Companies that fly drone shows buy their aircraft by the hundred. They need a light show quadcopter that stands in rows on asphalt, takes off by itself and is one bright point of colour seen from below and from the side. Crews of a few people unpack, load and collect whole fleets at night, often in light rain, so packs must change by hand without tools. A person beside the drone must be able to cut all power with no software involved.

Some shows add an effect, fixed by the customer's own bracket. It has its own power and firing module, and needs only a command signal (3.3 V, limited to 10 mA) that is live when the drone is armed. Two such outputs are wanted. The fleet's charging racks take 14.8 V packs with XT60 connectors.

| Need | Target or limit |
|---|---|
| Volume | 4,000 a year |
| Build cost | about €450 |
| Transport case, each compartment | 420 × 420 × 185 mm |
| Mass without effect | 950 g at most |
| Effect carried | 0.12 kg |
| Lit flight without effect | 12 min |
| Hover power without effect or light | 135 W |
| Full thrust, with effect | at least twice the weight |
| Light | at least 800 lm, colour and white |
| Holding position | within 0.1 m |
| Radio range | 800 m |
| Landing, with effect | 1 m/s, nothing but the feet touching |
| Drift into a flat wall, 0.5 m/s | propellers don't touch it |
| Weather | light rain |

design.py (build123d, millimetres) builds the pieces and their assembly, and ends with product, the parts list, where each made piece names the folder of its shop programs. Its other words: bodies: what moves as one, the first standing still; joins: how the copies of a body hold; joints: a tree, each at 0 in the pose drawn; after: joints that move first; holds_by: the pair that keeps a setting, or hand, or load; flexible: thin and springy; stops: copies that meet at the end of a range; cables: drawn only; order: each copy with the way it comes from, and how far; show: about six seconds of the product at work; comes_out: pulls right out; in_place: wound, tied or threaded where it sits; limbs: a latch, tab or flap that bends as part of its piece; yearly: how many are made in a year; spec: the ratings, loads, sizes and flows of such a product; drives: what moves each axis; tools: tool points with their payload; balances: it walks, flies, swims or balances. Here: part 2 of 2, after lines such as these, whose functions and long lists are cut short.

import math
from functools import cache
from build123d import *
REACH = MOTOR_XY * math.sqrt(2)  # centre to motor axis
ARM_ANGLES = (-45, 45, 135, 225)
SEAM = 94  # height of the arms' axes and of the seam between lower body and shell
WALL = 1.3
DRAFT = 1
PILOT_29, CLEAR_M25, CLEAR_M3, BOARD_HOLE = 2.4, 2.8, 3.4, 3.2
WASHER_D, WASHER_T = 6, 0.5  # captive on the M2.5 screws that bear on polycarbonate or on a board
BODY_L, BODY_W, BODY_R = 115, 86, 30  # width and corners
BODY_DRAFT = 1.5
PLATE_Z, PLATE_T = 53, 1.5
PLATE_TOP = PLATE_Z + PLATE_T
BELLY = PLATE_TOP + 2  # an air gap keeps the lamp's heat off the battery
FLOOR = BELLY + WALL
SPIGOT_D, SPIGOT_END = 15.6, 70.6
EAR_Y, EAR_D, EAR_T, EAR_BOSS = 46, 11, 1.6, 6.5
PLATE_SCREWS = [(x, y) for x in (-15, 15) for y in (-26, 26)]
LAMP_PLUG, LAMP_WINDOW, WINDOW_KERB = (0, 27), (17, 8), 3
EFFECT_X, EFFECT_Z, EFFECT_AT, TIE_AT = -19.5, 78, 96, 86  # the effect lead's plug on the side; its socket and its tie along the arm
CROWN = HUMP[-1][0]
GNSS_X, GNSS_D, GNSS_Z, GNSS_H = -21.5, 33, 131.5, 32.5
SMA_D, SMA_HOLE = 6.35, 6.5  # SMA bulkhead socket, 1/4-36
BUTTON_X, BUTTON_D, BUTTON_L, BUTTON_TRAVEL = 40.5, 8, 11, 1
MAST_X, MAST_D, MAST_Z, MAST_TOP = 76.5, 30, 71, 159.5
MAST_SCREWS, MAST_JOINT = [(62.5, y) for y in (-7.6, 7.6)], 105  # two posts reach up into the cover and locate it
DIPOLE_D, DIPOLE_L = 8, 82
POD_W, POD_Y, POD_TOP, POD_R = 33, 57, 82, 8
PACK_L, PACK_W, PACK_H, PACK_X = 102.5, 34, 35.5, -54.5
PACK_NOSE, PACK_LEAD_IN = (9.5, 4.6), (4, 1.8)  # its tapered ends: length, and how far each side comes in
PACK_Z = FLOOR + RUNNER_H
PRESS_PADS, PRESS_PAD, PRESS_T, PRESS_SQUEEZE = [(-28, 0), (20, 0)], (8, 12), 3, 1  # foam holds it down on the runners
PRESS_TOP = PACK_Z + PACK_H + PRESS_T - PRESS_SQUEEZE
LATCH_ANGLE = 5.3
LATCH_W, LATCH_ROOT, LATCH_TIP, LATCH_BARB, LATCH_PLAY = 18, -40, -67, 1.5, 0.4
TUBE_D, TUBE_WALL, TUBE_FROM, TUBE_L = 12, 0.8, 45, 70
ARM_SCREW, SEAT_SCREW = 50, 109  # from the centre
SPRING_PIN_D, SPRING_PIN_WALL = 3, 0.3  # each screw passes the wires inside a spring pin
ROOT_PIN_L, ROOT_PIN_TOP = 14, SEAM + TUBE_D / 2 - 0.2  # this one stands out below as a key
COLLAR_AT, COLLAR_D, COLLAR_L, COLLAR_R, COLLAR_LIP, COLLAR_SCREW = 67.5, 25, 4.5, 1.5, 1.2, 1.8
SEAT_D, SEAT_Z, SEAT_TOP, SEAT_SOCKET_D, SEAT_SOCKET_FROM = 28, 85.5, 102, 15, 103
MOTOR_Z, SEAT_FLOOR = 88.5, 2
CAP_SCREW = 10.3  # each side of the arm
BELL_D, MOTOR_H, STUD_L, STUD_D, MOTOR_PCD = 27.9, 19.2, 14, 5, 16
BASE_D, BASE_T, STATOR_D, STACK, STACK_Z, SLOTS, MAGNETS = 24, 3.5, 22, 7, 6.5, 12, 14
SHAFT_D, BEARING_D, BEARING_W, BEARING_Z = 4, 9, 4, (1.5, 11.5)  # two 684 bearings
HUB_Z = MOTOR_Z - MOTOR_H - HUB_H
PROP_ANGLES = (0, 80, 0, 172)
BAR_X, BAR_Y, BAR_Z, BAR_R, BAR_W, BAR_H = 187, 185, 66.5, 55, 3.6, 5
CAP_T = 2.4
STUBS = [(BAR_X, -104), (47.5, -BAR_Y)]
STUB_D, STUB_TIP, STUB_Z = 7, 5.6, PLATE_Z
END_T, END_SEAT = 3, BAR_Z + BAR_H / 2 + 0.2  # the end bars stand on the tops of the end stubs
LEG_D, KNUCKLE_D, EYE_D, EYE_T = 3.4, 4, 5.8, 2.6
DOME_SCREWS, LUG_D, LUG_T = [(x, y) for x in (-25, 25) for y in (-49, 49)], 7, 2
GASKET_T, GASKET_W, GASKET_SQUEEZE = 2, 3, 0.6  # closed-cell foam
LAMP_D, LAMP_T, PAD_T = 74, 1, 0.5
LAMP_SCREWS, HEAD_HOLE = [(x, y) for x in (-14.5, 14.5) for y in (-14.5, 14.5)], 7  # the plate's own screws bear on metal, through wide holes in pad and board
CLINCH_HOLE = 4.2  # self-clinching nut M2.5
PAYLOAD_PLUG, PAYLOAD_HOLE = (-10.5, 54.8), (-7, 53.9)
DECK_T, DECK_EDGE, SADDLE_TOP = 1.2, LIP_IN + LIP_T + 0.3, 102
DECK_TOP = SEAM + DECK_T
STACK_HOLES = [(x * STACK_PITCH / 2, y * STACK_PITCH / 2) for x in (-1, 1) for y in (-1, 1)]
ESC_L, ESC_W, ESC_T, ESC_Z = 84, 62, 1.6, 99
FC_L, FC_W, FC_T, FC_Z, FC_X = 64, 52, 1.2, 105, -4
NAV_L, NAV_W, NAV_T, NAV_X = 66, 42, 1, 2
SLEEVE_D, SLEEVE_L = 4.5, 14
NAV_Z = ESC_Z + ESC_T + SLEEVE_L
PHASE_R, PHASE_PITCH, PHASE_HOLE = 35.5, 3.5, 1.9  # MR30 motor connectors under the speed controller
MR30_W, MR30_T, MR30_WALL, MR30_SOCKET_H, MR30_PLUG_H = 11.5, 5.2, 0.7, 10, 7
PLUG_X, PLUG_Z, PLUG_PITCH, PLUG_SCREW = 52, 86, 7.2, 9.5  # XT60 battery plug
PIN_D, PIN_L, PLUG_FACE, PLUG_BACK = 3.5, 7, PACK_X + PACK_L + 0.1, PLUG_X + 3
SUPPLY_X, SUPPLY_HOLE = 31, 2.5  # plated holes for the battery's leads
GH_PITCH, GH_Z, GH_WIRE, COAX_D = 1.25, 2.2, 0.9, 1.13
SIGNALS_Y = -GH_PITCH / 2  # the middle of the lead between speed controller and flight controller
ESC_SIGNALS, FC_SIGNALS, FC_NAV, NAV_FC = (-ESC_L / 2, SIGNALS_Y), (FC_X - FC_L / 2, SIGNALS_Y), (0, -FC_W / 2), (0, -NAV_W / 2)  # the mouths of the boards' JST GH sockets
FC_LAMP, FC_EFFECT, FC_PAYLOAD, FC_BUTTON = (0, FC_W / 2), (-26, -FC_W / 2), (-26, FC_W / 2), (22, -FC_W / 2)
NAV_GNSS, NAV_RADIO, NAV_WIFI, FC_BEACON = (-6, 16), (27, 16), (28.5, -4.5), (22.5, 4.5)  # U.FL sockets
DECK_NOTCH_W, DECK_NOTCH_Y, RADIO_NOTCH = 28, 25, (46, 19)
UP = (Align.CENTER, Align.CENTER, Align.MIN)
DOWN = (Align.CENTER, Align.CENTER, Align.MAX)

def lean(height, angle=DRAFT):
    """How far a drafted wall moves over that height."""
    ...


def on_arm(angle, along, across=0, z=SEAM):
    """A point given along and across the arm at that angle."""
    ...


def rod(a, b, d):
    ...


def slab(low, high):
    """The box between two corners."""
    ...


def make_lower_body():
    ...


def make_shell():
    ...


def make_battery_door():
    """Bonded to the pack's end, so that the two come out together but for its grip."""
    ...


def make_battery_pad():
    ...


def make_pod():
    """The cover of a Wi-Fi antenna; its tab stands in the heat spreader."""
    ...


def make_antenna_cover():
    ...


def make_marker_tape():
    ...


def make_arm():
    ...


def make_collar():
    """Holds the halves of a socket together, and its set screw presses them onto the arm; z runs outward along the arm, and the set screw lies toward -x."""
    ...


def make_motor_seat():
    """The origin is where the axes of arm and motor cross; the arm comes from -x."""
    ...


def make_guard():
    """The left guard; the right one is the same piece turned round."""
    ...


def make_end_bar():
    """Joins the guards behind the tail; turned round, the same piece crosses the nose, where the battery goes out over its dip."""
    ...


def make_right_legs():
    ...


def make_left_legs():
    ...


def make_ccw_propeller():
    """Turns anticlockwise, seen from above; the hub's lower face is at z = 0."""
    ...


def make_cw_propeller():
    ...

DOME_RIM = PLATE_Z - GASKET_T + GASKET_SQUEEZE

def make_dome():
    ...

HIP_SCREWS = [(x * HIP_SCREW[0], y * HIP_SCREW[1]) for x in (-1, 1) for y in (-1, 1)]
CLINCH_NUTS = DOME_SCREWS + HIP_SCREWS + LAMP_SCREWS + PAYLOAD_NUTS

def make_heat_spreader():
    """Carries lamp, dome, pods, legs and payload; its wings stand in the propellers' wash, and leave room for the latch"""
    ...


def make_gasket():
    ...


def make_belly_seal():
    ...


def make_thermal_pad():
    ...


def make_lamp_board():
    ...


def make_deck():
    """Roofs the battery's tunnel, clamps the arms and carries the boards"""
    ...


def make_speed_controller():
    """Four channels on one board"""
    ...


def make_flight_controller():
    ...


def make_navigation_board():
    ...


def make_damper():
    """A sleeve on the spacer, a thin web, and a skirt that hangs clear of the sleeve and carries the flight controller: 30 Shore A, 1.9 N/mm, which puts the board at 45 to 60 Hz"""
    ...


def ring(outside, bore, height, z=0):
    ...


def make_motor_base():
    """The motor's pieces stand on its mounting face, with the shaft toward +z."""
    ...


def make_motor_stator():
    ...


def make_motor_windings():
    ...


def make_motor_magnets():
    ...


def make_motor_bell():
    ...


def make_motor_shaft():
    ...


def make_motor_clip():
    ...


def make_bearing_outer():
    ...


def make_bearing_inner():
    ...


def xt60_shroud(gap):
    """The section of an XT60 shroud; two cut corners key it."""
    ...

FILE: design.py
def make_battery():
    """Lies along x from its front end. An XT60 socket and, for the charger, a balance and thermistor socket are let into the rear end of its case"""
    half, (nose, narrow), (lead, taper) = PACK_W / 2, PACK_NOSE, PACK_LEAD_IN
    side = [(0, half - narrow), (nose, half), (PACK_L - lead, half), (PACK_L, half - taper)]
    rear = Plane((PACK_L, 0, PLUG_Z - PACK_Z), x_dir=(0, 1, 0), z_dir=(1, 0, 0))
    with BuildPart() as pack:
        with BuildSketch():
            Polygon(*((x, -y) for x, y in side), *reversed(side), align=None)
        extrude(amount=PACK_H)
        chamfer([edge for level in (0, -1) for edge in pack.edges().group_by(Axis.Z)[level] if edge.center().X > 0], 1)
        with BuildSketch(Plane.XZ):  # a ramp that goes under the pads
            Polygon((PACK_L - 2 * lead, PACK_H), (PACK_L, PACK_H - taper), (PACK_L, PACK_H), align=None)
        extrude(amount=half, both=True, mode=Mode.SUBTRACT)
        with BuildSketch(rear):
            add(xt60_shroud(0.2))
            with GridLocations(PLUG_PITCH, 0, 2, 1):
                Circle(PIN_D / 2 + 0.02)
            with Locations((0, -16)):
                Rectangle(17.5, 5)
        extrude(amount=-PIN_L - 0.2, mode=Mode.SUBTRACT)
        chamfer(pack.faces().group_by(Axis.X)[-1].sort_by(SortBy.AREA)[-1].inner_wires().sort_by(Axis.Z)[-1].edges(), 0.6)
    return pack.part


def make_plug_pin():
    """Runs along x into the battery; its solder tail rises to z = 0."""
    z = PLUG_Z - SEAM
    with BuildPart() as pin:
        add([rod((PLUG_FACE - PIN_L - PLUG_X, 0, z), (2, 0, z), PIN_D), rod((0, 0, z), (0, 0, 0), PIN_D - 0.5)])
        chamfer(pin.edges().group_by(Axis.X)[0], 0.5)
    return pin.part


def make_battery_plug():
    """XT60, with two tapped holes in the face that bears on the deck, at z = 0."""
    face = PLUG_FACE - PLUG_X
    with BuildPart() as plug:
        add(slab((face, -12.5, PLUG_Z - 4.5 - SEAM), (PLUG_BACK - PLUG_X, 12.5, 0)))
        with BuildSketch(Plane.YZ.offset(face)):
            with Locations((0, PLUG_Z - SEAM)):
                add(xt60_shroud(0))
        extrude(amount=-PIN_L)
        with GridLocations(0, 2 * PLUG_SCREW, 1, 2):
            Cylinder(2.5 / 2, 7.5, align=DOWN, mode=Mode.SUBTRACT)
        with GridLocations(0, PLUG_PITCH, 1, 2):
            add(make_plug_pin(), mode=Mode.SUBTRACT)
    return plug.part


def mr30_section(inset):
    """One round and one square end key the connector."""
    with BuildSketch() as section:
        Rectangle(MR30_T - 2 * inset, MR30_W - 2 * inset)
        fillet(section.vertices().group_by(Axis.Y)[-1], 2 - inset)
    return section.sketch


def make_motor_socket():
    """Hangs from the board's underside at z = 0, with its three pins soldered through the board"""
    with BuildPart() as socket:
        extrude(mr30_section(0), -MR30_SOCKET_H)
        extrude(Pos(0, 0, -MR30_SOCKET_H) * mr30_section(MR30_WALL), 6, mode=Mode.SUBTRACT)
        with GridLocations(0, PHASE_PITCH, 1, 3):
            Cylinder(PHASE_HOLE / 2 - 0.1, ESC_T + 1, align=UP)
    return socket.part


def make_motor_plug():
    """Its shoulder is at z = 0, and the motor's wires leave it downward"""
    with BuildPart() as plug:
        extrude(mr30_section(MR30_WALL - 0.02), 5.5)  # a friction fit
        chamfer(plug.edges().group_by(Axis.Z)[-1], 0.3)
        extrude(mr30_section(0), -MR30_PLUG_H)
    return plug.part


def make_satellite_antenna():
    with BuildPart() as antenna:
        Cylinder(GNSS_D / 2, GNSS_H / 2, align=UP)
        with Locations((0, 0, GNSS_H / 2)):
            Cone(GNSS_D / 2, GNSS_D / 2 - 1, GNSS_H / 2, align=UP)
        fillet(antenna.edges().group_by(Axis.Z)[-1], 1.5)
        Cylinder(6, 2.5, align=UP, mode=Mode.SUBTRACT)
        Cylinder(SMA_D / 2, 9, align=UP, mode=Mode.SUBTRACT)
    return antenna.part


def hex_nut(flats, bore, height):
    with BuildPart() as nut:
        with BuildSketch():
            RegularPolygon(flats / 2, 6, major_radius=False)
            Circle(bore / 2, mode=Mode.SUBTRACT)
        extrude(amount=height)
    return nut.part


def make_antenna_socket():
    """Its flange bears on the panel's inner face at z = 0; the lead leaves toward +x."""
    with BuildPart() as socket:
        with BuildSketch():
            RegularPolygon(4, 6, major_radius=False)
        extrude(amount=-1.8)
        Cylinder(SMA_D / 2, 9.5, align=UP)
        Box(5, 5, 5.5, align=DOWN)
        add(rod((0, 0, -3.7), (6, 0, -3.7), 2.4))
    return socket.part


def make_radio_antenna():
    with BuildPart() as dipole:
        Cylinder(DIPOLE_D / 2, DIPOLE_L, align=UP)
        fillet(dipole.edges().group_by(Axis.Z)[-1], 2)
    return dipole.part


def make_wifi_antenna():
    with BuildPart() as foil:
        Box(14, 14, 0.4, align=UP)
    return foil.part


def make_button_body():
    with BuildPart() as body:
        Cylinder(BUTTON_D / 2 + 1, 1, align=UP)
        chamfer(body.edges().group_by(Axis.Z)[-1], 0.5)
        Cylinder(BUTTON_D / 2, BUTTON_L, align=DOWN)
        with Locations((0, 0, 1)):
            Cylinder(3.05, 3 + BUTTON_TRAVEL - 0.2, align=DOWN, mode=Mode.SUBTRACT)
        with Locations((-2, 0, -BUTTON_L), (2, 0, -BUTTON_L)):
            Box(0.4, 1.6, 2.5, align=DOWN)
    return body.part


def make_button_plunger():
    with BuildPart() as plunger:
        Cylinder(3, 3, align=DOWN)
        fillet(plunger.edges().group_by(Axis.Z)[-1], 0.4)
    return plunger.part


def make_effect_plug():
    """Its back is at z = 0."""
    with BuildPart() as plug:
        Box(4.6, 12, 4, align=UP)
        fillet(plug.edges().filter_by(Axis.Y).group_by(Axis.Z)[-1], 1)
    return plug.part


def make_effect_socket():
    """Sits on the arm, whose axis is x."""
    with BuildPart() as socket:
        add(slab((-5, -3, 4), (5, 3, TUBE_D / 2 + 3.4)))
        fillet(socket.edges().filter_by(Axis.X).group_by(Axis.Z)[-1], 1)
        add(rod((-6, 0, 0), (6, 0, 0), TUBE_D + 0.1), mode=Mode.SUBTRACT)
    return socket.part


def make_cable_tie():
    """Round the arm, whose axis is x; the effect's lead lies in its peak"""
    r, strap = TUBE_D / 2, 1
    with BuildPart() as tie:
        with BuildSketch(Plane.YZ):
            for radius, mode in ((r + strap, Mode.ADD), (r, Mode.SUBTRACT)):
                Circle(radius, mode=mode)
                Rectangle(radius, radius, rotation=45, align=Align.MIN, mode=mode)
        extrude(amount=2.5 / 2, both=True)
        with Locations(Rot(90, 0, 0) * Pos(0, 0, r + strap / 2)):
            Box(4.7, 5, 3.6, align=UP)
    return tie.part


def spring_pin(length):
    with BuildPart() as pin:
        Cylinder(SPRING_PIN_D / 2, length, align=DOWN)
        chamfer(pin.edges().filter_by(GeomType.CIRCLE), SPRING_PIN_WALL / 2)
        Cylinder(SPRING_PIN_D / 2 - SPRING_PIN_WALL, length, align=DOWN, mode=Mode.SUBTRACT)
        with Locations((SPRING_PIN_D / 2, 0)):
            Box(SPRING_PIN_D, 0.36, length, align=DOWN, mode=Mode.SUBTRACT)  # its slot looks along the arm, away from the wires
    return pin.part


def tapping_screw(d, length):
    head, high = {2.2: (4.2, 1.8), 2.9: (5.5, 2.4)}[d]
    with BuildPart() as screw:
        Cylinder(head / 2, high, align=UP)
        fillet(screw.edges().group_by(Axis.Z)[-1], high * 0.55)
        with BuildSketch(Plane.XZ):
            Polygon((0, 0), (0, -length), (0.1 * d, -length), (d / 2, 0.8 * d - length), (d / 2, 0), align=None)
        revolve()
        with BuildSketch(Plane.XY.offset(high)):
            Rectangle(d, 0.22 * d)
            Rectangle(0.22 * d, d)
        extrude(amount=-0.6 * high, mode=Mode.SUBTRACT)
    return screw.part


def button_screw(d, length):
    head, high, key = {2.5: (4.7, 1.4, 1.5), 3: (5.7, 1.65, 2)}[d]
    with BuildPart() as screw:
        Cylinder(head / 2, high, align=UP)
        fillet(screw.edges().group_by(Axis.Z)[-1], high * 0.8)
        Cylinder(d / 2, length, align=DOWN)
        chamfer(screw.edges().group_by(Axis.Z)[0], 0.12 * d)
        with BuildSketch(Plane.XY.offset(high)):
            RegularPolygon(key / 2, 6, major_radius=False)
        extrude(amount=-0.65 * high, mode=Mode.SUBTRACT)
    return screw.part


def washer_screw(length):
    """M2.5, with its captive washer standing on z = 0."""
    with BuildPart() as screw:
        add(button_screw(2.5, length).moved(Pos(0, 0, WASHER_T)))
        Cylinder(WASHER_D / 2, WASHER_T, align=UP)
    return screw.part


def make_set_screw():
    with BuildPart() as screw:
        Cylinder(1, 4, align=DOWN)
        chamfer(screw.edges().group_by(Axis.Z)[0], 0.25)
        with BuildSketch():
            RegularPolygon(0.45, 6, major_radius=False)
        extrude(amount=-1.5, mode=Mode.SUBTRACT)
    return screw.part


def make_lock_nut():
    with BuildPart() as nut:
        add([hex_nut(8, STUD_D, 4.7), ring(7.5, STUD_D, 1.5, 4.7)])
        chamfer(nut.edges().group_by(Axis.Z)[-1].sort_by(SortBy.LENGTH)[-1], 0.55)
    return nut.part


def make_clinch_nut():
    with BuildPart() as nut:
        add([ring(6.3, 2.5, 1.5), ring(CLINCH_HOLE, 2.5, 0.9, -0.9)])
    return nut.part


FLIP = Rot(180, 0, 0)
ARMS = [Rot(0, 0, angle) for angle in ARM_ANGLES]
MOTORS = [arm * Pos(REACH, 0, MOTOR_Z) * FLIP for arm in ARMS]
HUBS = [Pos(on_arm(angle, REACH, 0, HUB_Z)) * Rot(0, 0, turn) for angle, turn in zip(ARM_ANGLES, PROP_ANGLES)]
SIDES = [Rot(0, 0, 0), Rot(0, 0, 180)]
ROTORS = ["rear left rotor", "rear right rotor", "front right rotor", "front left rotor"]
LAMP_Z = PLATE_Z - PAD_T
WIFI_Z = 67
WIFI = Pos(0, WALL - POD_Y + lean(WIFI_Z - PLATE_TOP), WIFI_Z) * Rot(-90 - DRAFT, 0, 0)
EFFECT_Y = lean(SEAM - EFFECT_Z, BODY_DRAFT) - BODY_W / 2

if __name__ == "__main__":
    assembly = Compound(children=[
        Pos(0, 0, PLATE_Z) * make_heat_spreader(),  # Heat spreader-1
        *[Pos(x, y, PLATE_TOP) * make_clinch_nut() for x, y in CLINCH_NUTS],  # Clinch nut
        Pos(0, 0, PLATE_TOP) * make_belly_seal(),  # Belly seal-1
        *[side * make_pod() for side in SIDES],  # Pod
        *[side * WIFI * make_wifi_antenna() for side in SIDES],  # Wi-Fi antenna
        Location() * make_lower_body(),  # Lower body-1
        *[Pos(x, y, PLATE_Z) * FLIP * tapping_screw(2.9, 9.5) for x, y in PLATE_SCREWS],  # Plate screw
        Pos(0, 0, LAMP_Z) * make_thermal_pad(),  # Thermal pad-1
        Pos(0, 0, LAMP_Z) * FLIP * make_lamp_board(),  # Lamp board-1
        *[Pos(x, y, LAMP_Z - LAMP_T) * FLIP * washer_screw(5) for x, y in LAMP_SCREWS],  # Lamp screw
        Pos(0, 0, PLATE_Z - GASKET_T) * make_gasket(),  # Gasket-1
        Location() * make_dome(),  # Dome-1
        *[Pos(x, y, DOME_RIM - LUG_T) * FLIP * washer_screw(8) for x, y in DOME_SCREWS],  # Washer screw
        *[Pos(x, y, STUB_Z - EYE_T) * FLIP * button_screw(2.5, 6) for x, y in HIP_SCREWS],  # Hip screw
        *[Pos(PLUG_X, y, DECK_TOP) * washer_screw(8) for y in (-PLUG_SCREW, PLUG_SCREW)],  # Washer screw
        *[arm * Pos(TUBE_FROM, 0, SEAM) * make_arm() for arm in ARMS],  # Arm
        *[arm * Pos(COLLAR_AT, 0, SEAM) * Rot(0, 90, 0) * Rot(0, 0, 180) * make_collar() for arm in ARMS],  # Collar
        *[arm * Pos(COLLAR_AT + COLLAR_SCREW, 0, SEAM - SPIGOT_D / 2 - 4) * FLIP * make_set_screw() for arm in ARMS],  # Set screw
        *[arm * Pos(REACH, 0, SEAM) * make_motor_seat() for arm in ARMS],  # Motor seat
        *[arm * Pos(SEAT_SCREW, 0, SEAM + TUBE_D / 2) * spring_pin(TUBE_D) for arm in ARMS],  # Seat pin
        *[arm * Pos(ARM_SCREW, 0, ROOT_PIN_TOP) * spring_pin(ROOT_PIN_L) for arm in ARMS],  # Root pin
        *[arm * Pos(SEAT_SCREW, 0, SEAT_TOP - 0.2) * tapping_screw(2.2, 19) for arm in ARMS],  # Seat screw
        *[arm * Pos(ARM_SCREW, 0, SADDLE_TOP) * tapping_screw(2.2, 22) for arm in ARMS],  # Root screw
        *[motor * make_motor_base() for motor in MOTORS],  # Motor base
        *[motor * make_motor_stator() for motor in MOTORS],  # Motor stator
        *[motor * make_motor_windings() for motor in MOTORS],  # Motor windings
        *[motor * Pos(0, 0, z) * make_bearing_outer() for motor in MOTORS for z in BEARING_Z],  # Bearing outer ring
        *[motor * Pos(0, 0, z) * make_bearing_inner() for motor in MOTORS for z in BEARING_Z],  # Bearing inner ring
        *[motor * make_motor_shaft() for motor in MOTORS],  # Motor shaft
        *[motor * Pos(0, 0, BEARING_Z[0] - 0.6) * make_motor_clip() for motor in MOTORS],  # Motor clip
        *[motor * make_motor_magnets() for motor in MOTORS],  # Motor magnets
        *[motor * make_motor_bell() for motor in MOTORS],  # Motor bell
        *[arm * Pos(REACH, 0, MOTOR_Z + SEAT_FLOOR) * hole * button_screw(3, 5) for arm in ARMS for hole in PolarLocations(MOTOR_PCD / 2, 4, 45)],  # Motor screw
        *[hub * make_ccw_propeller() for hub in HUBS[0::2]],  # CCW propeller
        *[hub * make_cw_propeller() for hub in HUBS[1::2]],  # CW propeller
        *[hub * FLIP * make_lock_nut() for hub in HUBS],  # Propeller nut
        Location() * make_deck(),  # Deck-1
        *[Pos(x, y, ESC_Z) * ring(4, 3, 4, -4) for x, y in STACK_HOLES],  # Insert
        *[Pos(x, y, PRESS_TOP - PRESS_T) * make_battery_pad() for x, y in PRESS_PADS],  # Battery pad
        Pos(PLUG_X, 0, SEAM) * make_battery_plug(),  # Battery plug-1
        *[Pos(PLUG_X, way * PLUG_PITCH / 2, SEAM) * make_plug_pin() for way in (-1, 1)],  # Plug pin
        Pos(0, 0, ESC_Z) * make_speed_controller(),  # Speed controller-1
        *[arm * Pos(PHASE_R, 0, ESC_Z) * make_motor_socket() for arm in ARMS],  # Motor socket
        *[arm * Pos(PHASE_R, 0, ESC_Z - MR30_SOCKET_H) * make_motor_plug() for arm in ARMS],  # Motor plug
        Pos(0, 0, FC_Z) * make_flight_controller(),  # Flight controller-1
        *[Pos(x, y, ESC_Z + ESC_T) * make_damper() for x, y in STACK_HOLES],  # Damper
        *[Pos(x, y, ESC_Z + ESC_T) * ring(SLEEVE_D, BOARD_HOLE, SLEEVE_L) for x, y in STACK_HOLES],  # Spacer
        Pos(0, 0, NAV_Z) * make_navigation_board(),  # Navigation board-1
        *[Pos(x, y, NAV_Z + NAV_T) * button_screw(3, 20) for x, y in STACK_HOLES],  # Stack screw
        Location() * make_shell(),  # Shell-1
        Pos(GNSS_X, 0, GNSS_Z - WALL) * make_antenna_socket(),  # Antenna socket-1
        Pos(GNSS_X, 0, GNSS_Z) * hex_nut(8, SMA_D, 1.8),  # Antenna nut-1
        Pos(GNSS_X, 0, GNSS_Z) * make_satellite_antenna(),  # Satellite antenna-1
        Pos(BUTTON_X, 0, CROWN) * make_button_body(),  # Button body-1
        Pos(BUTTON_X, 0, CROWN + 1.2) * make_button_plunger(),  # Button plunger-1
        Pos(BUTTON_X, 0, CROWN - WALL - 2) * hex_nut(10, BUTTON_D, 2),  # Button nut-1
        Pos(MAST_X, 0, MAST_Z + WALL) * make_radio_antenna(),  # Radio antenna-1
        Location() * make_antenna_cover(),  # Antenna cover-1
        *[side * make_guard() for side in SIDES],  # Guard
        *[side * make_end_bar() for side in SIDES],  # End bar
        *[side * make_right_legs() for side in SIDES],  # Right leg frame
        *[side * make_left_legs() for side in SIDES],  # Left leg frame
        *[side * Pos(0, EAR_Y, SEAM + EAR_T) * tapping_screw(2.2, 9.5) for side in SIDES],  # Cover screw
        *[Pos(x, y, MAST_JOINT - 2.5) * FLIP * tapping_screw(2.2, 9.5) for x, y in MAST_SCREWS],  # Cover screw
        *[arm * Pos(REACH, y, SEAT_TOP + CAP_T) * tapping_screw(2.2, 9.5) for arm in ARMS for y in (-CAP_SCREW, CAP_SCREW)],  # Cover screw
        *[side * Pos(way * x, y, STUB_Z - EYE_T) * FLIP * tapping_screw(2.2, 9.5) for side in SIDES for way in (-1, 1) for x, y in STUBS],  # Cover screw
        *[side * Pos(BAR_X, y, END_SEAT + END_T) * tapping_screw(2.2, 9.5) for side in SIDES for y in (STUBS[0][1], -STUBS[0][1])],  # Cover screw
        Pos(PACK_X, 0, PACK_Z) * make_battery(),  # Battery-1
        Location() * make_battery_door(),  # Battery door-1
        Pos(EFFECT_X, EFFECT_Y, EFFECT_Z) * Rot(90 + BODY_DRAFT, 0, 0) * make_effect_plug(),  # Effect plug-1
        Pos(*PAYLOAD_PLUG, PLATE_Z) * FLIP * Rot(0, 0, 90) * make_effect_plug(),  # Effect plug-2
        ARMS[3] * Pos(EFFECT_AT, 0, SEAM) * make_effect_socket(),  # Effect socket-1
        ARMS[3] * Pos(TIE_AT, 0, SEAM) * make_cable_tie(),  # Cable tie-1
        Location() * make_marker_tape(),  # Marker tape-1
    ])


def copies(name, *numbers):
    return [f"{name}-{n}" for n in numbers]


def put(names, way, travel, **more):
    return {"put": names, "from": list(way), "travel": travel, **more}


def made(folder, material, finish):
    return {"folder": folder, "material": material, "finish": finish}


def thread(male, d, pitch, start, end):
    return {"male": male, "d": d, "pitch": pitch, "from": list(start), "to": list(end)}


def motor_piece(material, finish, grams, **more):
    return {"bought": "brushless pusher motor 2207, 1300 KV, 16.8 V 15 A, 12 slots and 14 magnets, M5 shaft", "material": material, "finish": finish, "grams": grams, **more}


def motor_fixed(n):
    return [f"Motor base-{n}", f"Motor stator-{n}", f"Motor windings-{n}", *copies("Bearing outer ring", 2 * n - 1, 2 * n)]


def motor_turning(n):
    return [f"Motor bell-{n}", f"Motor magnets-{n}", f"Motor shaft-{n}", f"Motor clip-{n}", *copies("Bearing inner ring", 2 * n - 1, 2 * n)]


def arm_steps(n):
    """An arm with its motor, built aside: both pins are in the tube before the wires are. It is laid into its socket and pushed home, where the root pin stops, clocks and holds it."""
    out = on_arm(ARM_ANGLES[n - 1], 1, 0, 0)
    return [{"group": f"arm {n}", "steps": [
        {"put": [f"Arm-{n}"]},
        put([f"Collar-{n}"], -out, 35),
        put([f"Root pin-{n}", f"Seat pin-{n}"], FROM_ABOVE, 20),
        {"group": f"motor {n}", "steps": [
            {"put": [f"Motor seat-{n}"]},
            put(motor_fixed(n) + motor_turning(n), FROM_BELOW, 20),
            put(copies("Motor screw", *range(4 * n - 3, 4 * n + 1)), FROM_ABOVE, 25)]},
        put([f"@motor {n}"], out, 20),
        put([f"Seat screw-{n}"], FROM_ABOVE, 25)]},
        {"put": [f"@arm {n}"], "path": [list(out * 5), [0, 0, 35]]}]


def cable(d, finish, *stations):
    """Each station is a point and the way the cable runs there."""
    return {"d": d, "finish": finish, "through": [["frame", [round(v, 2) for v in at], [round(v, 3) for v in Vector(way).normalized()]] for at, way in stations]}


def phase_wire(angle, k):
    """One of a motor's three wires: from its plug, round a loop that lets the deck be lifted, through the arm and past both pins, down to the windings"""
    across, rise = ((-3, 0), (2.5, 1.7), (3.1, -0.4))[k + 1]
    out, plug, up = on_arm(angle, 1, 0, 0), ESC_Z - MR30_SOCKET_H - MR30_PLUG_H, TUBE_FROM - 5
    return cable(1.6, "black silicone",
                 (on_arm(angle, PHASE_R, k * PHASE_PITCH, plug), FROM_BELOW),
                 (on_arm(angle, up - 10.4, k * 1.8, plug - 12), FROM_BELOW),
                 (on_arm(angle, up - 5.2, k * 1.8, plug - 17.2), out),
                 (on_arm(angle, up, k * 1.8, plug - 12), FROM_ABOVE),
                 (on_arm(angle, up, k * 1.8, SEAM - 6), FROM_ABOVE),
                 (on_arm(angle, TUBE_FROM + 1.5, across * 0.9, SEAM + rise), out),
                 (on_arm(angle, ARM_SCREW + 2, across, SEAM + rise), out),
                 (on_arm(angle, SEAT_SCREW, across, SEAM + rise), out),
                 (on_arm(angle, REACH - 14.7, k * 1.2 + across / 4, SEAM + rise), out),
                 (on_arm(angle, REACH - 9.3, k * 1.8, MOTOR_Z + rise), FROM_BELOW),
                 (on_arm(angle, REACH - 9.3, k * 1.8, MOTOR_Z - STACK_Z + 2.3), FROM_BELOW))


def battery_lead(way, finish):
    y, top, r = way * PLUG_PITCH / 2, ESC_Z + ESC_T, (PLUG_X - SUPPLY_X) / 2
    return cable(3.4, finish, ((PLUG_X, y, SEAM), FROM_ABOVE), ((PLUG_X, y, top), FROM_ABOVE), ((SUPPLY_X + r, y, top + r), (-1, 0, 0)), ((SUPPLY_X, y, top), FROM_BELOW))


def ribbon(wires, across, *stations):
    """A lead of single wires side by side; the red one joins the two pins 1."""
    steps = [Vector(across) * GH_PITCH * (k - (wires - 1) / 2) for k in range(wires)]
    return [cable(GH_WIRE, "black PVC" if k else "red PVC", *[(Vector(at) + step, way) for at, way in stations]) for k, step in enumerate(steps)]


def board_leads():
    """From board to board, each between two JST GH sockets. Stock lengths of 50 and 75 lie in open loops, which leave room to plug them and let the flight controller float"""
    esc, fc, nav = ESC_Z + ESC_T + GH_Z, FC_Z + FC_T + GH_Z, NAV_Z + NAV_T + GH_Z
    return [
        *ribbon(14, MINUS_Y, ((*ESC_SIGNALS, esc), FORE), ((ESC_SIGNALS[0] - 1.5, SIGNALS_Y, esc), FORE), ((-50.6, SIGNALS_Y, 97.8), FORE), ((-53.7, SIGNALS_Y, 101), FROM_ABOVE),
                ((-49.8, SIGNALS_Y, 107.8), (0.7, 0, 1)), ((-45.5, SIGNALS_Y, 110.5), AFT), ((FC_SIGNALS[0] - 2, SIGNALS_Y, fc), AFT), ((*FC_SIGNALS, fc), AFT)),
        *ribbon(8, AFT, ((*FC_NAV, fc), MINUS_Y), ((0, FC_NAV[1] - 1.5, fc), MINUS_Y), ((0, -35.5, 101), MINUS_Y), ((0, -38.4, 104), FROM_ABOVE), ((0, -33, 112), (0, 1, 1.2)),
                ((0, NAV_FC[1] - 2.5, nav), PLUS_Y), ((*NAV_FC, nav), PLUS_Y)),
        *ribbon(9, FORE, ((*FC_LAMP, fc), PLUS_Y), ((0, 36, fc - 7), FROM_BELOW), ((0, 35, SEAM - 4), (0, -0.3, -1)), ((0, 22, 76), FROM_BELOW),
                ((*LAMP_PLUG, FLOOR + 6), FROM_BELOW), ((*LAMP_PLUG, LAMP_Z + 3.6), FROM_BELOW))]


def pod_lead(side, *start):
    """Coax from a radio module down through the deck, and out through the notch in the wall to the pod's antenna"""
    notch, foil = FLOOR + 1.3, POD_Y - WALL - 1.2
    return cable(COAX_D, "grey PVC", *start, ((11, side * 34, ESC_Z), FROM_BELOW), ((9, side * 34, SEAM - 10), FROM_BELOW), ((2, side * 34, notch + 7), FROM_BELOW),
                 ((1, side * 39.5, notch), (0, side, 0)), ((1, side * (foil - 6), notch), (0, side, 0)), ((1, side * foil, notch + 6), FROM_ABOVE))


def antenna_leads():
    """Coax from each antenna to its U.FL socket"""
    nav, fc = NAV_Z + NAV_T, FC_Z + FC_T
    return [
        cable(COAX_D, "grey PVC", ((GNSS_X + 6, 0, GNSS_Z - WALL - 3.7), AFT), ((-7, -7, nav + 6.4), (0.6, -1, 0)), ((3, -13, nav + 6), AFT), ((13, -3, nav + 6), PLUS_Y),
              ((13, 6, nav + 6), PLUS_Y), ((4, NAV_GNSS[1], nav + 3.5), (-1, 0, -0.3)), ((*NAV_GNSS, nav + 1.5), FORE)),  # its loop lets the shell be lifted
        cable(COAX_D, "grey PVC", ((*NAV_RADIO, nav + 1.5), AFT), ((37, 17.5, nav + 1), (1, 0.2, -0.15)), ((*RADIO_NOTCH, ESC_Z + 6), FROM_BELOW), ((*RADIO_NOTCH, SEAM - 2), FROM_BELOW),
              ((49.5, 16.5, 82), (0.3, -0.8, -0.6)), ((50.3, 5, 79.5), MINUS_Y), ((55, 0, 79.5), AFT), ((MAST_X - DIPOLE_D / 2, 0, 81), AFT)),
        pod_lead(-1, ((*NAV_WIFI, nav + 4), MINUS_Y), ((26, -17, nav + 3.6), (-0.4, -1, -0.1)), ((17, -29, nav - 2), (-0.6, -0.6, -0.7))),
        pod_lead(1, ((*FC_BEACON, fc + 4), PLUS_Y), ((22, 20, fc + 4), (-0.15, 1, 0)), ((16, 30.5, fc + 2), (-0.6, 0.7, -0.5)))]


def button_lead(way):
    """From one of the button's tabs to the flight controller, with a loop that lets the shell be lifted"""
    tab, fc, pin = CROWN - BUTTON_L - 1.5, FC_Z + FC_T + GH_Z, FC_BUTTON[0] - way * GH_PITCH / 2
    return cable(GH_WIRE, "white PVC", ((BUTTON_X + 2 * way, -0.8, tab), MINUS_Y), ((46 + way * 0.6, -11, tab - 2), (0.6, -1, -0.5)),
                 ((48 + way * 0.6, -17, ESC_Z + 8), (0, -0.6, -1)), ((42, -24 - way * 0.6, ESC_Z + 5), (-1, -0.6, 0.2)), ((27, -32 - way * 0.6, fc + 0.3), (-1, -0.1, -0.1)), ((pin, FC_BUTTON[1], fc), PLUS_Y))


def effect_leads():
    """Two cores from the flight controller to the back of each effect plug. From the one on the side they go on outside, under a tie, to the socket on the arm."""
    notch, plug, angle, top = FLOOR + 1.3, EFFECT_Y - 2, ARM_ANGLES[3], SEAM + TUBE_D / 2 + 0.55
    fc, out = FC_Z + FC_T + GH_Z, on_arm(angle, 1, 0, 0)
    inside = lambda side, mouth: [((*mouth, fc), (0, side, 0)), ((-20, side * 32.5, FC_Z + 1.5), (1, side * 0.2, -0.5)), ((-11.5, side * 34, SEAM + 2), FROM_BELOW)]
    return [
        cable(1.5, "black PVC", *inside(-1, FC_EFFECT), ((-16, -33, EFFECT_Z + 6), (-0.6, 0, -1)), ((EFFECT_X, 3.5 - BODY_W / 2, EFFECT_Z), MINUS_Y), ((EFFECT_X, EFFECT_Y, EFFECT_Z), MINUS_Y)),
        cable(1.5, "black PVC", *inside(1, FC_PAYLOAD), ((-9, 34, 78), (0.3, 0, -1)), ((-2, 34, notch + 6), FROM_BELOW), ((-1, 39.5, notch), PLUS_Y), ((-1, 43, notch), PLUS_Y),
              ((-4, 50, notch + 1), (-0.7, 1, 0)), ((*PAYLOAD_HOLE, PLATE_TOP + 0.5), FROM_BELOW), ((*PAYLOAD_HOLE, PLATE_Z), FROM_BELOW)),
        *[cable(1, finish, ((EFFECT_X - 2.3, plug, EFFECT_Z - 3 + 2 * k), (-1, -0.1, 0.3)), (on_arm(angle, 57.5, 14, 86 + 2 * k), (-0.6, -0.6, 1)), (on_arm(angle, 70, 13.5 - k, 97 + 2 * k), on_arm(angle, 1, -0.2, 0.8)),
                (on_arm(angle, 78, 6 - k, 102 + k), on_arm(angle, 1, -1.2, 0)), (on_arm(angle, TIE_AT - 1, -k, top), out), (on_arm(angle, EFFECT_AT - 5, -k, top + 1), out))
          for k, finish in ((-0.5, "#c9c4bd PVC"), (0.5, "black PVC"))]]


FROM_ABOVE, FROM_BELOW = (0, 0, 1), (0, 0, -1)
FORE, AFT, PLUS_Y, MINUS_Y = (-1, 0, 0), (1, 0, 0), (0, 1, 0), (0, -1, 0)
FOUR = (1, 2, 3, 4)
BLACK = "#26272a plastic"
NUTS = copies("Clinch nut", *range(1, len(CLINCH_NUTS) + 1))
PROPELLERS = ["CCW propeller-1", "CW propeller-1", "CCW propeller-2", "CW propeller-2"]
BUTTON = "sealed panel push button 8 mm, latching, flush, 0.5 A"
SMA = "SMA bulkhead socket, right angle, with nut and U.FL lead"
BATTERY = "cased lithium polymer battery pack 4S 14.8 V 2300 mAh 30C, with fuse, protection, thermistor, balance socket and keyed XT60 socket"
PLUG = "keyed XT60 battery plug 60 A, panel type, with 14 AWG leads"
WASHER_SCREW = "button head screw M2.5x{} with captive washer and dry locking patch"

product = {
    "name": "Light show quadcopter",
    "yearly": 4000,
    "balances": True,
    "pieces": {
        "Lower body": made("lower_body", "PA6-GF30", BLACK),
        "Shell": made("shell", "PC-ABS", BLACK),
        "Deck": made("deck", "PC-ABS V0", BLACK),
        "Battery door": made("battery_door", "PC-ABS V0", BLACK),
        "Pod": made("pod", "PC-ABS", "#3a3b3f plastic"),
        "Antenna cover": made("antenna_cover", "PC-ABS", BLACK),
        "Arm": made("arm", "aluminium 6061-T6", "black anodised"),
        "Collar": made("collar", "aluminium 6061-T6", "orange anodised"),
        "Motor seat": made("motor_seat", "PA6-GF30", BLACK),
        "CCW propeller": made("ccw_propeller", "PA6-GF30", "#34363e plastic"),
        "CW propeller": made("cw_propeller", "PA6-GF30", "#34363e plastic"),
        "Guard": made("guard", "PA6-GF30", BLACK),
        "End bar": made("end_bar", "PA6-GF30", BLACK),
        "Right leg frame": made("right_legs", "PA6-GF30", BLACK),
        "Left leg frame": made("left_legs", "PA6-GF30", BLACK),
        "Dome": made("dome", "PC", "opal white plastic"),
        "Gasket": made("gasket", "foam", "black foam"),
        "Belly seal": made("belly_seal", "foam", "black foam"),
        "Battery pad": made("battery_pad", "foam", "black foam"),
        "Thermal pad": made("thermal_pad", "silicone", "grey rubber"),
        "Heat spreader": made("heat_spreader", "aluminium 6061-T6", "black anodised"),
        "Damper": made("damper", "silicone", "blue rubber"),
        "Lamp board": made("lamp_board", "FR4", "white"),
        "Speed controller": made("speed_controller", "FR4", "black"),
        "Flight controller": made("flight_controller", "FR4", "green"),
        "Navigation board": made("navigation_board", "FR4", "green"),
        "Motor base": motor_piece("aluminium 7075", "black anodised", 3.6, threads=[thread(False, 3, 0.5, hole.position, hole.position + Vector(0, 0, BASE_T)) for hole in PolarLocations(MOTOR_PCD / 2, 4, 45)]),
        "Motor stator": motor_piece("electrical steel", "dark green paint", 7.2),
        "Motor windings": motor_piece("copper", "copper", 5.7),
        "Bearing outer ring": motor_piece("bearing steel", "steel", 0.7),
        "Bearing inner ring": motor_piece("bearing steel", "steel", 0.3),
        "Motor shaft": motor_piece("stainless steel 420", "steel", 3, threads=[thread(True, STUD_D, 0.8, (0, 0, MOTOR_H), (0, 0, MOTOR_H + STUD_L))]),
        "Motor clip": motor_piece("spring steel", "blackened steel", 0.1),
        "Motor magnets": motor_piece("neodymium", "nickel", 4.4),
        "Motor bell": motor_piece("aluminium and steel", "aluminium", 7),
        "Battery": {"bought": BATTERY, "material": "lithium polymer", "finish": "dark grey plastic", "grams": 235},
        "Battery plug": {"bought": PLUG, "material": "PA6", "finish": "yellow plastic", "grams": 3,
                         "threads": [thread(False, 2.5, 0.45, (0, y, 0), (0, y, -7.5)) for y in (-PLUG_SCREW, PLUG_SCREW)]},
        "Plug pin": {"bought": PLUG, "material": "brass", "finish": "gold", "grams": 1.3},
        "Motor socket": {"bought": "keyed three-pole board socket MR30, 15 A", "material": "PA6", "finish": "yellow plastic", "grams": 0.9},
        "Motor plug": {"bought": "keyed three-pole cable plug MR30, 15 A", "material": "PA6", "finish": "yellow plastic", "grams": 1},
        "Satellite antenna": {"bought": "helical GNSS antenna L1/L2, active 3.3 V, SMA", "material": "PC", "finish": BLACK, "grams": 22, "threads": [thread(False, SMA_D, 0.706, (0, 0, 2.5), (0, 0, 9))]},
        "Antenna socket": {"bought": SMA, "material": "brass", "finish": "gold", "grams": 3, "threads": [thread(True, SMA_D, 0.706, (0, 0, 0), (0, 0, 9.5))]},
        "Antenna nut": {"bought": "SMA panel nut 1/4-36", "material": "brass", "finish": "gold", "grams": 0.4, "threads": [thread(False, SMA_D, 0.706, (0, 0, 0), (0, 0, 1.8))]},
        "Radio antenna": {"bought": "sleeve antenna 868 MHz, 8 x 82, with U.FL lead", "material": "ABS and brass", "finish": "black plastic", "grams": 6},
        "Wi-Fi antenna": {"bought": "adhesive foil antenna 2.4 GHz, 14 x 14, with U.FL lead", "material": "polyimide and copper", "finish": "copper", "grams": 0.6},
        "Button body": {"bought": BUTTON, "material": "aluminium", "finish": "black anodised", "grams": 1.6, "threads": [thread(True, BUTTON_D, 0.75, (0, 0, 0), (0, 0, -BUTTON_L))]},
        "Button plunger": {"bought": BUTTON, "material": "aluminium", "finish": "black anodised", "grams": 0.2},
        "Button nut": {"bought": "panel nut M8 x 0.75", "material": "brass", "finish": "nickel", "grams": 0.6, "threads": [thread(False, BUTTON_D, 0.75, (0, 0, 0), (0, 0, 2))]},
        "Effect plug": {"bought": "two-pole wire-to-wire connector 2 mm, 3 A, adhesive back", "material": "PA6", "finish": "white plastic", "grams": 0.4},
        "Effect socket": {"bought": "two-pole signal socket, adhesive saddle", "material": "PA6", "finish": "black plastic", "grams": 0.4},
        "Cable tie": {"bought": "cable tie 2.5 x 100, nylon, 80 N", "material": "pa66", "finish": "black plastic", "grams": 0.3, "flexible": True},
        "Marker tape": {"bought": "fluorescent cloth tape 25 wide", "material": "fabric", "finish": "#d4f53c paint", "grams": 0.3},
        "Spacer": {"bought": "aluminium round spacer M3 x 14, plain, outside 4.5", "material": "aluminium", "finish": "aluminium", "grams": 0.3},
        "Clinch nut": {"bought": "CLINCH M2.5"},
        "Insert": {"bought": "INSERT M3x4"},
        "Propeller nut": {"bought": "ISO7040 M5", "finish": "blackened steel"},
        "Root pin": {"bought": f"slotted spring pin ISO 13337 3 x {ROOT_PIN_L}, light duty", "material": "spring steel", "finish": "oiled spring steel", "grams": 0.26},
        "Seat pin": {"bought": f"slotted spring pin ISO 13337 3 x {TUBE_D}, light duty", "material": "spring steel", "finish": "oiled spring steel", "grams": 0.22},
        # All machine screws and set screws come with a dry nylon patch, since liquid thread locker cracks polycarbonate. The washer screws take 0.1 N m, which is under 10 MPa on the plastic.
        **{name: {"bought": WASHER_SCREW.format(length), "material": "stainless steel", "finish": "black stainless steel", "grams": grams, "threads": [thread(True, 2.5, 0.45, (0, 0, 0), (0, 0, WASHER_T - length))]}
           for name, length, grams in (("Lamp screw", 5, 0.4), ("Washer screw", 8, 0.5))},
        "Motor screw": {"bought": "ISO7380 M3x5", "finish": "stainless steel"},
        "Stack screw": {"bought": "ISO7380 M3x20", "finish": "stainless steel"},
        "Hip screw": {"bought": "ISO7380 M2.5x6", "finish": "black stainless steel"},
        "Set screw": {"bought": "ISO4026 M2x4", "finish": "stainless steel"},
        "Plate screw": {"bought": "TAPPING 2.9x9.5", "finish": "stainless steel"},
        "Seat screw": {"bought": "TAPPING 2.2x19", "finish": "black stainless steel"},
        "Root screw": {"bought": "TAPPING 2.2x22", "finish": "black stainless steel"},
        "Cover screw": {"bought": "TAPPING 2.2x9.5", "finish": "black stainless steel"},
    },
    "bodies": {
        "frame": ["Lower body-1"],
        **{ROTORS[n - 1]: [*motor_turning(n), PROPELLERS[n - 1], f"Propeller nut-{n}"] for n in FOUR},
        "battery": ["Battery-1", "Battery door-1"],
        "button": ["Button plunger-1"],
    },

    "joins": [
        *[[nut, "Heat spreader-1", "press"] for nut in NUTS],
        *[[insert, "Deck-1", "press"] for insert in copies("Insert", *FOUR)],  # knurled and set hot
        *[[f"{pin}-{n}", f"Arm-{n}", "press"] for pin in ("Root pin", "Seat pin") for n in FOUR],
        *[[f"Motor socket-{n}", "Speed controller-1", "solder"] for n in FOUR],
        *[[f"Motor plug-{n}", f"Motor socket-{n}", "press"] for n in FOUR],
        *[[f"Battery pad-{n}", "Deck-1", "glue"] for n in (1, 2)],
        *[[f"Wi-Fi antenna-{n}", f"Pod-{n}", "glue"] for n in (1, 2)],
        ["Radio antenna-1", "Lower body-1", "glue"],
        ["Battery door-1", "Battery-1", "glue"],
        ["Effect plug-1", "Lower body-1", "glue"],
        ["Effect plug-2", "Heat spreader-1", "glue"],
        ["Effect socket-1", "Arm-4", "glue"],
        ["Cable tie-1", "Arm-4", "tie"],
        ["Marker tape-1", "Shell-1", "glue"],
    ],
    "joints": [
        *[{"name": name, "type": "hinge", "on": "frame", "moves": name, "at": list(on_arm(angle, REACH, 0, MOTOR_Z)), "axis": [0, 0, 1]} for name, angle in zip(ROTORS, ARM_ANGLES)],
        {"name": "battery", "type": "slide", "on": "frame", "moves": "battery", "at": [0, 0, PACK_Z + PACK_H / 2], "axis": [-1, 0, 0], "range": [0, PACK_L + 15],
         "comes_out": True, "after": {"latch": LATCH_ANGLE}, "holds_by": ["Lower body-1", "Battery door-1"]},
        {"name": "button", "type": "slide", "on": "frame", "moves": "button", "at": [BUTTON_X, 0, CROWN], "axis": [0, 0, -1], "range": [0, BUTTON_TRAVEL]},
    ],
    "stops": [{"joint": "battery", "at": 0, "between": ["Battery-1", "Battery plug-1"]}],
    "limbs": [{"name": "latch", "of": "Lower body-1", "box": [[LATCH_TIP - 1, -LATCH_W / 2 - 0.5, BELLY - 0.5], [LATCH_ROOT, LATCH_W / 2 + 0.5, FLOOR + LATCH_BARB + 0.2]],
               "at": [LATCH_ROOT, 0, BELLY + WALL / 2], "axis": [0, -1, 0], "range": [0, LATCH_ANGLE]}],
    # At full duty on 14.8 V a rotor settles at 16,200 rpm, 5.9 N and 0.065 N m; hover takes 2.1 N, at 9,700 rpm and 0.023 N m. The peak lasts only while a rotor speeds up.
    "drives": [{"joint": name, "by": [f"Motor stator-{n}", f"Motor bell-{n}"], "rated": 0.07, "peak": 0.1, "speed": 16000 * 6, "brake": False} for n, name in enumerate(ROTORS, 1)],
    "tools": [{"on": "Heat spreader-1", "at": [0, 0, PLATE_Z], "payload_kg": 0.12}],  # an effect's bracket screws into the four free clinch nuts, and this is their middle
    # Rails
    #   14.8 V, 9 A in hover, 38 A at full duty, 52 A at most on a full pack: battery (69 A), XT60 plug (60 A), two 14 AWG leads, and on the speed controller the main switch and a shunt, by which the processor limits the throttle.
    #     A branch with a 2 A fuse goes through two wires of the 14-wire lead to the flight controller, and from there through the 9-wire lead to the lamp's four 350 mA drivers (0.9 A).
    #   5 V, 2 A: step-down converter on the speed controller; 14-wire lead to the flight controller, 8-wire lead on to the navigation board.
    #   3.3 V, 0.6 to 1 A: a regulator on each of the three boards.
    # Motors: each on three half bridges of the speed controller, 9.4 A at full duty and 13 A at most, by an MR30 plug and three 20 AWG wires through its arm. They have no brake and no encoder: back EMF gives the angle.
    # Sensors: inertial unit and barometer on the flight controller's SPI; satellite receiver (UART) and compass (I2C) by the 8-wire lead; the lamp's thermistor by the 9-wire lead; the battery's current by the 14-wire lead.
    # Antennas: satellite, 868 MHz, Wi-Fi and identity beacon, each by its own coax.
    # Power and stop button: it latches. Its two wires and two of the 14-wire lead carry the gate voltage of the main switch, a MOSFET in the battery's minus; with the button out everything is dead, whatever the processor does.
    #   It is fed through 10k from ahead of the lamp's fuse, so the drone flies on when that fuse opens.
    # Effects: two command loops of 3.3 V behind 330 ohms, one to the arm and one under the plate, open until the drone is armed. Their 10 mA light an optocoupler and can't fire an igniter;
    #   an effect brings its own firing module, with cell and arming key.
    "cables": [
        *[phase_wire(angle, k) for angle in ARM_ANGLES for k in (-1, 0, 1)],
        battery_lead(1, "red silicone"),
        battery_lead(-1, "black silicone"),
        *board_leads(),
        *antenna_leads(),
        button_lead(1),
        button_lead(-1),
        *effect_leads(),
    ],
    "order": [
        {"put": ["Heat spreader-1"]},
        put(NUTS, FROM_ABOVE, 5),
        *[step for n, y in ((1, 1), (2, -1)) for step in ({"group": f"pod {n}", "steps": [{"put": [f"Pod-{n}"]}, put([f"Wi-Fi antenna-{n}"], (0, y, 0), 20)]}, put([f"@pod {n}"], FROM_ABOVE, 5))],
        put(["Belly seal-1"], FROM_ABOVE, 10),
        put(["Lower body-1"], FROM_ABOVE, 40),
        put(copies("Plate screw", *FOUR), FROM_BELOW, 15),
        put(["Thermal pad-1"], FROM_BELOW, 10),
        put(["Lamp board-1"], FROM_BELOW, 15),
        put(copies("Lamp screw", *FOUR), FROM_BELOW, 15),
        put(["Gasket-1"], FROM_BELOW, 10),
        put(["Dome-1"], FROM_BELOW, 15),
        put(copies("Washer screw", *FOUR), FROM_BELOW, 55),
        put(["Effect plug-1"], MINUS_Y, 20),
        put(["Effect plug-2"], FROM_BELOW, 20),
        put(["Radio antenna-1"], FROM_ABOVE, 30),  # its lead is laid in now, and plugged before the shell goes on
        *[step for n in FOUR for step in arm_steps(n)],
        {"group": "deck", "steps": [  # all soldering is done on the bench
            {"put": ["Deck-1"]},
            put(copies("Insert", *FOUR), FROM_ABOVE, 10),
            put(copies("Battery pad", 1, 2), FROM_BELOW, 10),
            {"group": "speed controller", "steps": [{"put": ["Speed controller-1"]}, put(copies("Motor socket", *FOUR), FROM_BELOW, 10)]},
            put(["@speed controller"], FROM_ABOVE, 20),
            put(["Battery plug-1", *copies("Plug pin", 1, 2)], AFT, 20),
            put(copies("Washer screw", 5, 6), FROM_ABOVE, 15),
            put(copies("Motor plug", *FOUR), FROM_BELOW, 10)]},  # on their slack wires, with the deck held over the body
        put(["@deck"], FROM_ABOVE, 30),
        put(copies("Root screw", *FOUR), FROM_ABOVE, 30),
        {"group": "flight controller", "steps": [
            {"put": ["Flight controller-1"]},
            put(copies("Damper", *FOUR), FROM_ABOVE, 15),
            put(copies("Spacer", *FOUR), FROM_ABOVE, 20)]},
        put(["@flight controller"], FROM_ABOVE, 20),  # the beacon's lead is plugged now: the navigation board covers its socket
        put(["Navigation board-1"], FROM_ABOVE, 15),
        put(copies("Stack screw", *FOUR), FROM_ABOVE, 30),
        {"group": "shell", "steps": [
            {"put": ["Shell-1"]},
            put(["Antenna socket-1"], FROM_BELOW, 50),
            put(["Antenna nut-1"], FROM_ABOVE, 15),
            put(["Button body-1", "Button plunger-1"], FROM_ABOVE, 20),
            put(["Button nut-1"], FROM_BELOW, 40)]},
        put(["@shell"], FROM_ABOVE, 35, aside={f"Collar-{n}": list(on_arm(ARM_ANGLES[n - 1], 6, 0, 0)) for n in FOUR}),
        put(copies("Cover screw", 1, 2), FROM_ABOVE, 50),
        put(copies("Set screw", *FOUR), FROM_BELOW, 20),
        put(["Satellite antenna-1"], FROM_ABOVE, 15),
        put(["Antenna cover-1"], FROM_ABOVE, 70),
        put(copies("Cover screw", 3, 4), FROM_BELOW, 50),
        put(["Effect socket-1"], FROM_ABOVE, 15),
        {"put": ["Cable tie-1"], "in_place": "tied"},
        put(PROPELLERS, FROM_BELOW, 20),
        put(copies("Propeller nut", *FOUR), FROM_BELOW, 15),
        put(copies("Guard", 1, 2), FROM_ABOVE, 60),
        put(copies("Cover screw", *range(5, 13)), FROM_ABOVE, 15),
        put(copies("End bar", 1, 2), FROM_ABOVE, 20),
        put(copies("Cover screw", *range(21, 25)), FROM_ABOVE, 15),
        put(copies("Right leg frame", 1, 2) + copies("Left leg frame", 1, 2), FROM_BELOW, 55),
        put(copies("Hip screw", *FOUR) + copies("Cover screw", *range(13, 21)), FROM_BELOW, 60),
        {"group": "battery", "steps": [{"put": ["Battery-1"]}, put(["Battery door-1"], (-1, 0, 0), 10)]},
        put(["@battery"], (-1, 0, 0), PACK_L + 20),
        put(["Marker tape-1"], (0, -1, 1), 20),
    ],
    "show": [
        {"move": {"button": BUTTON_TRAVEL}, "seconds": 0.3},
        {"move": {"button": BUTTON_TRAVEL / 2}, "seconds": 0.3},  # latched
        {"light": True, "seconds": 0.4},
        {"move": {name: 360 * (-1) ** n for n, name in enumerate(ROTORS)}, "seconds": 1.5},
        {"move": {name: 3600 * (-1) ** n for n, name in enumerate(ROTORS)}, "seconds": 3.5, "steady": True},
    ],
    "spec": {"size": [381, 377, 164], "grams": 824, "volts": 14.8, "watts": 135, "run_hours": 0.2,
             "loads": [*[{"on": f"Motor seat-{n}", "newtons": 6, "way": [0, 0, 1], "at": list(on_arm(angle, REACH, 0, MOTOR_Z))} for n, angle in enumerate(ARM_ANGLES, 1)],
                       *[{"on": "Heat spreader-1", "newtons": 45, "way": [0, 0, 1], "at": [x, y, PLATE_Z]} for x, y in HIP_SCREWS],  # a landing at 1 m/s
                       {"on": "Battery plug-1", "newtons": 30, "way": [-1, 0, 0], "at": [PLUG_FACE, 0, PLUG_Z]}]},
}
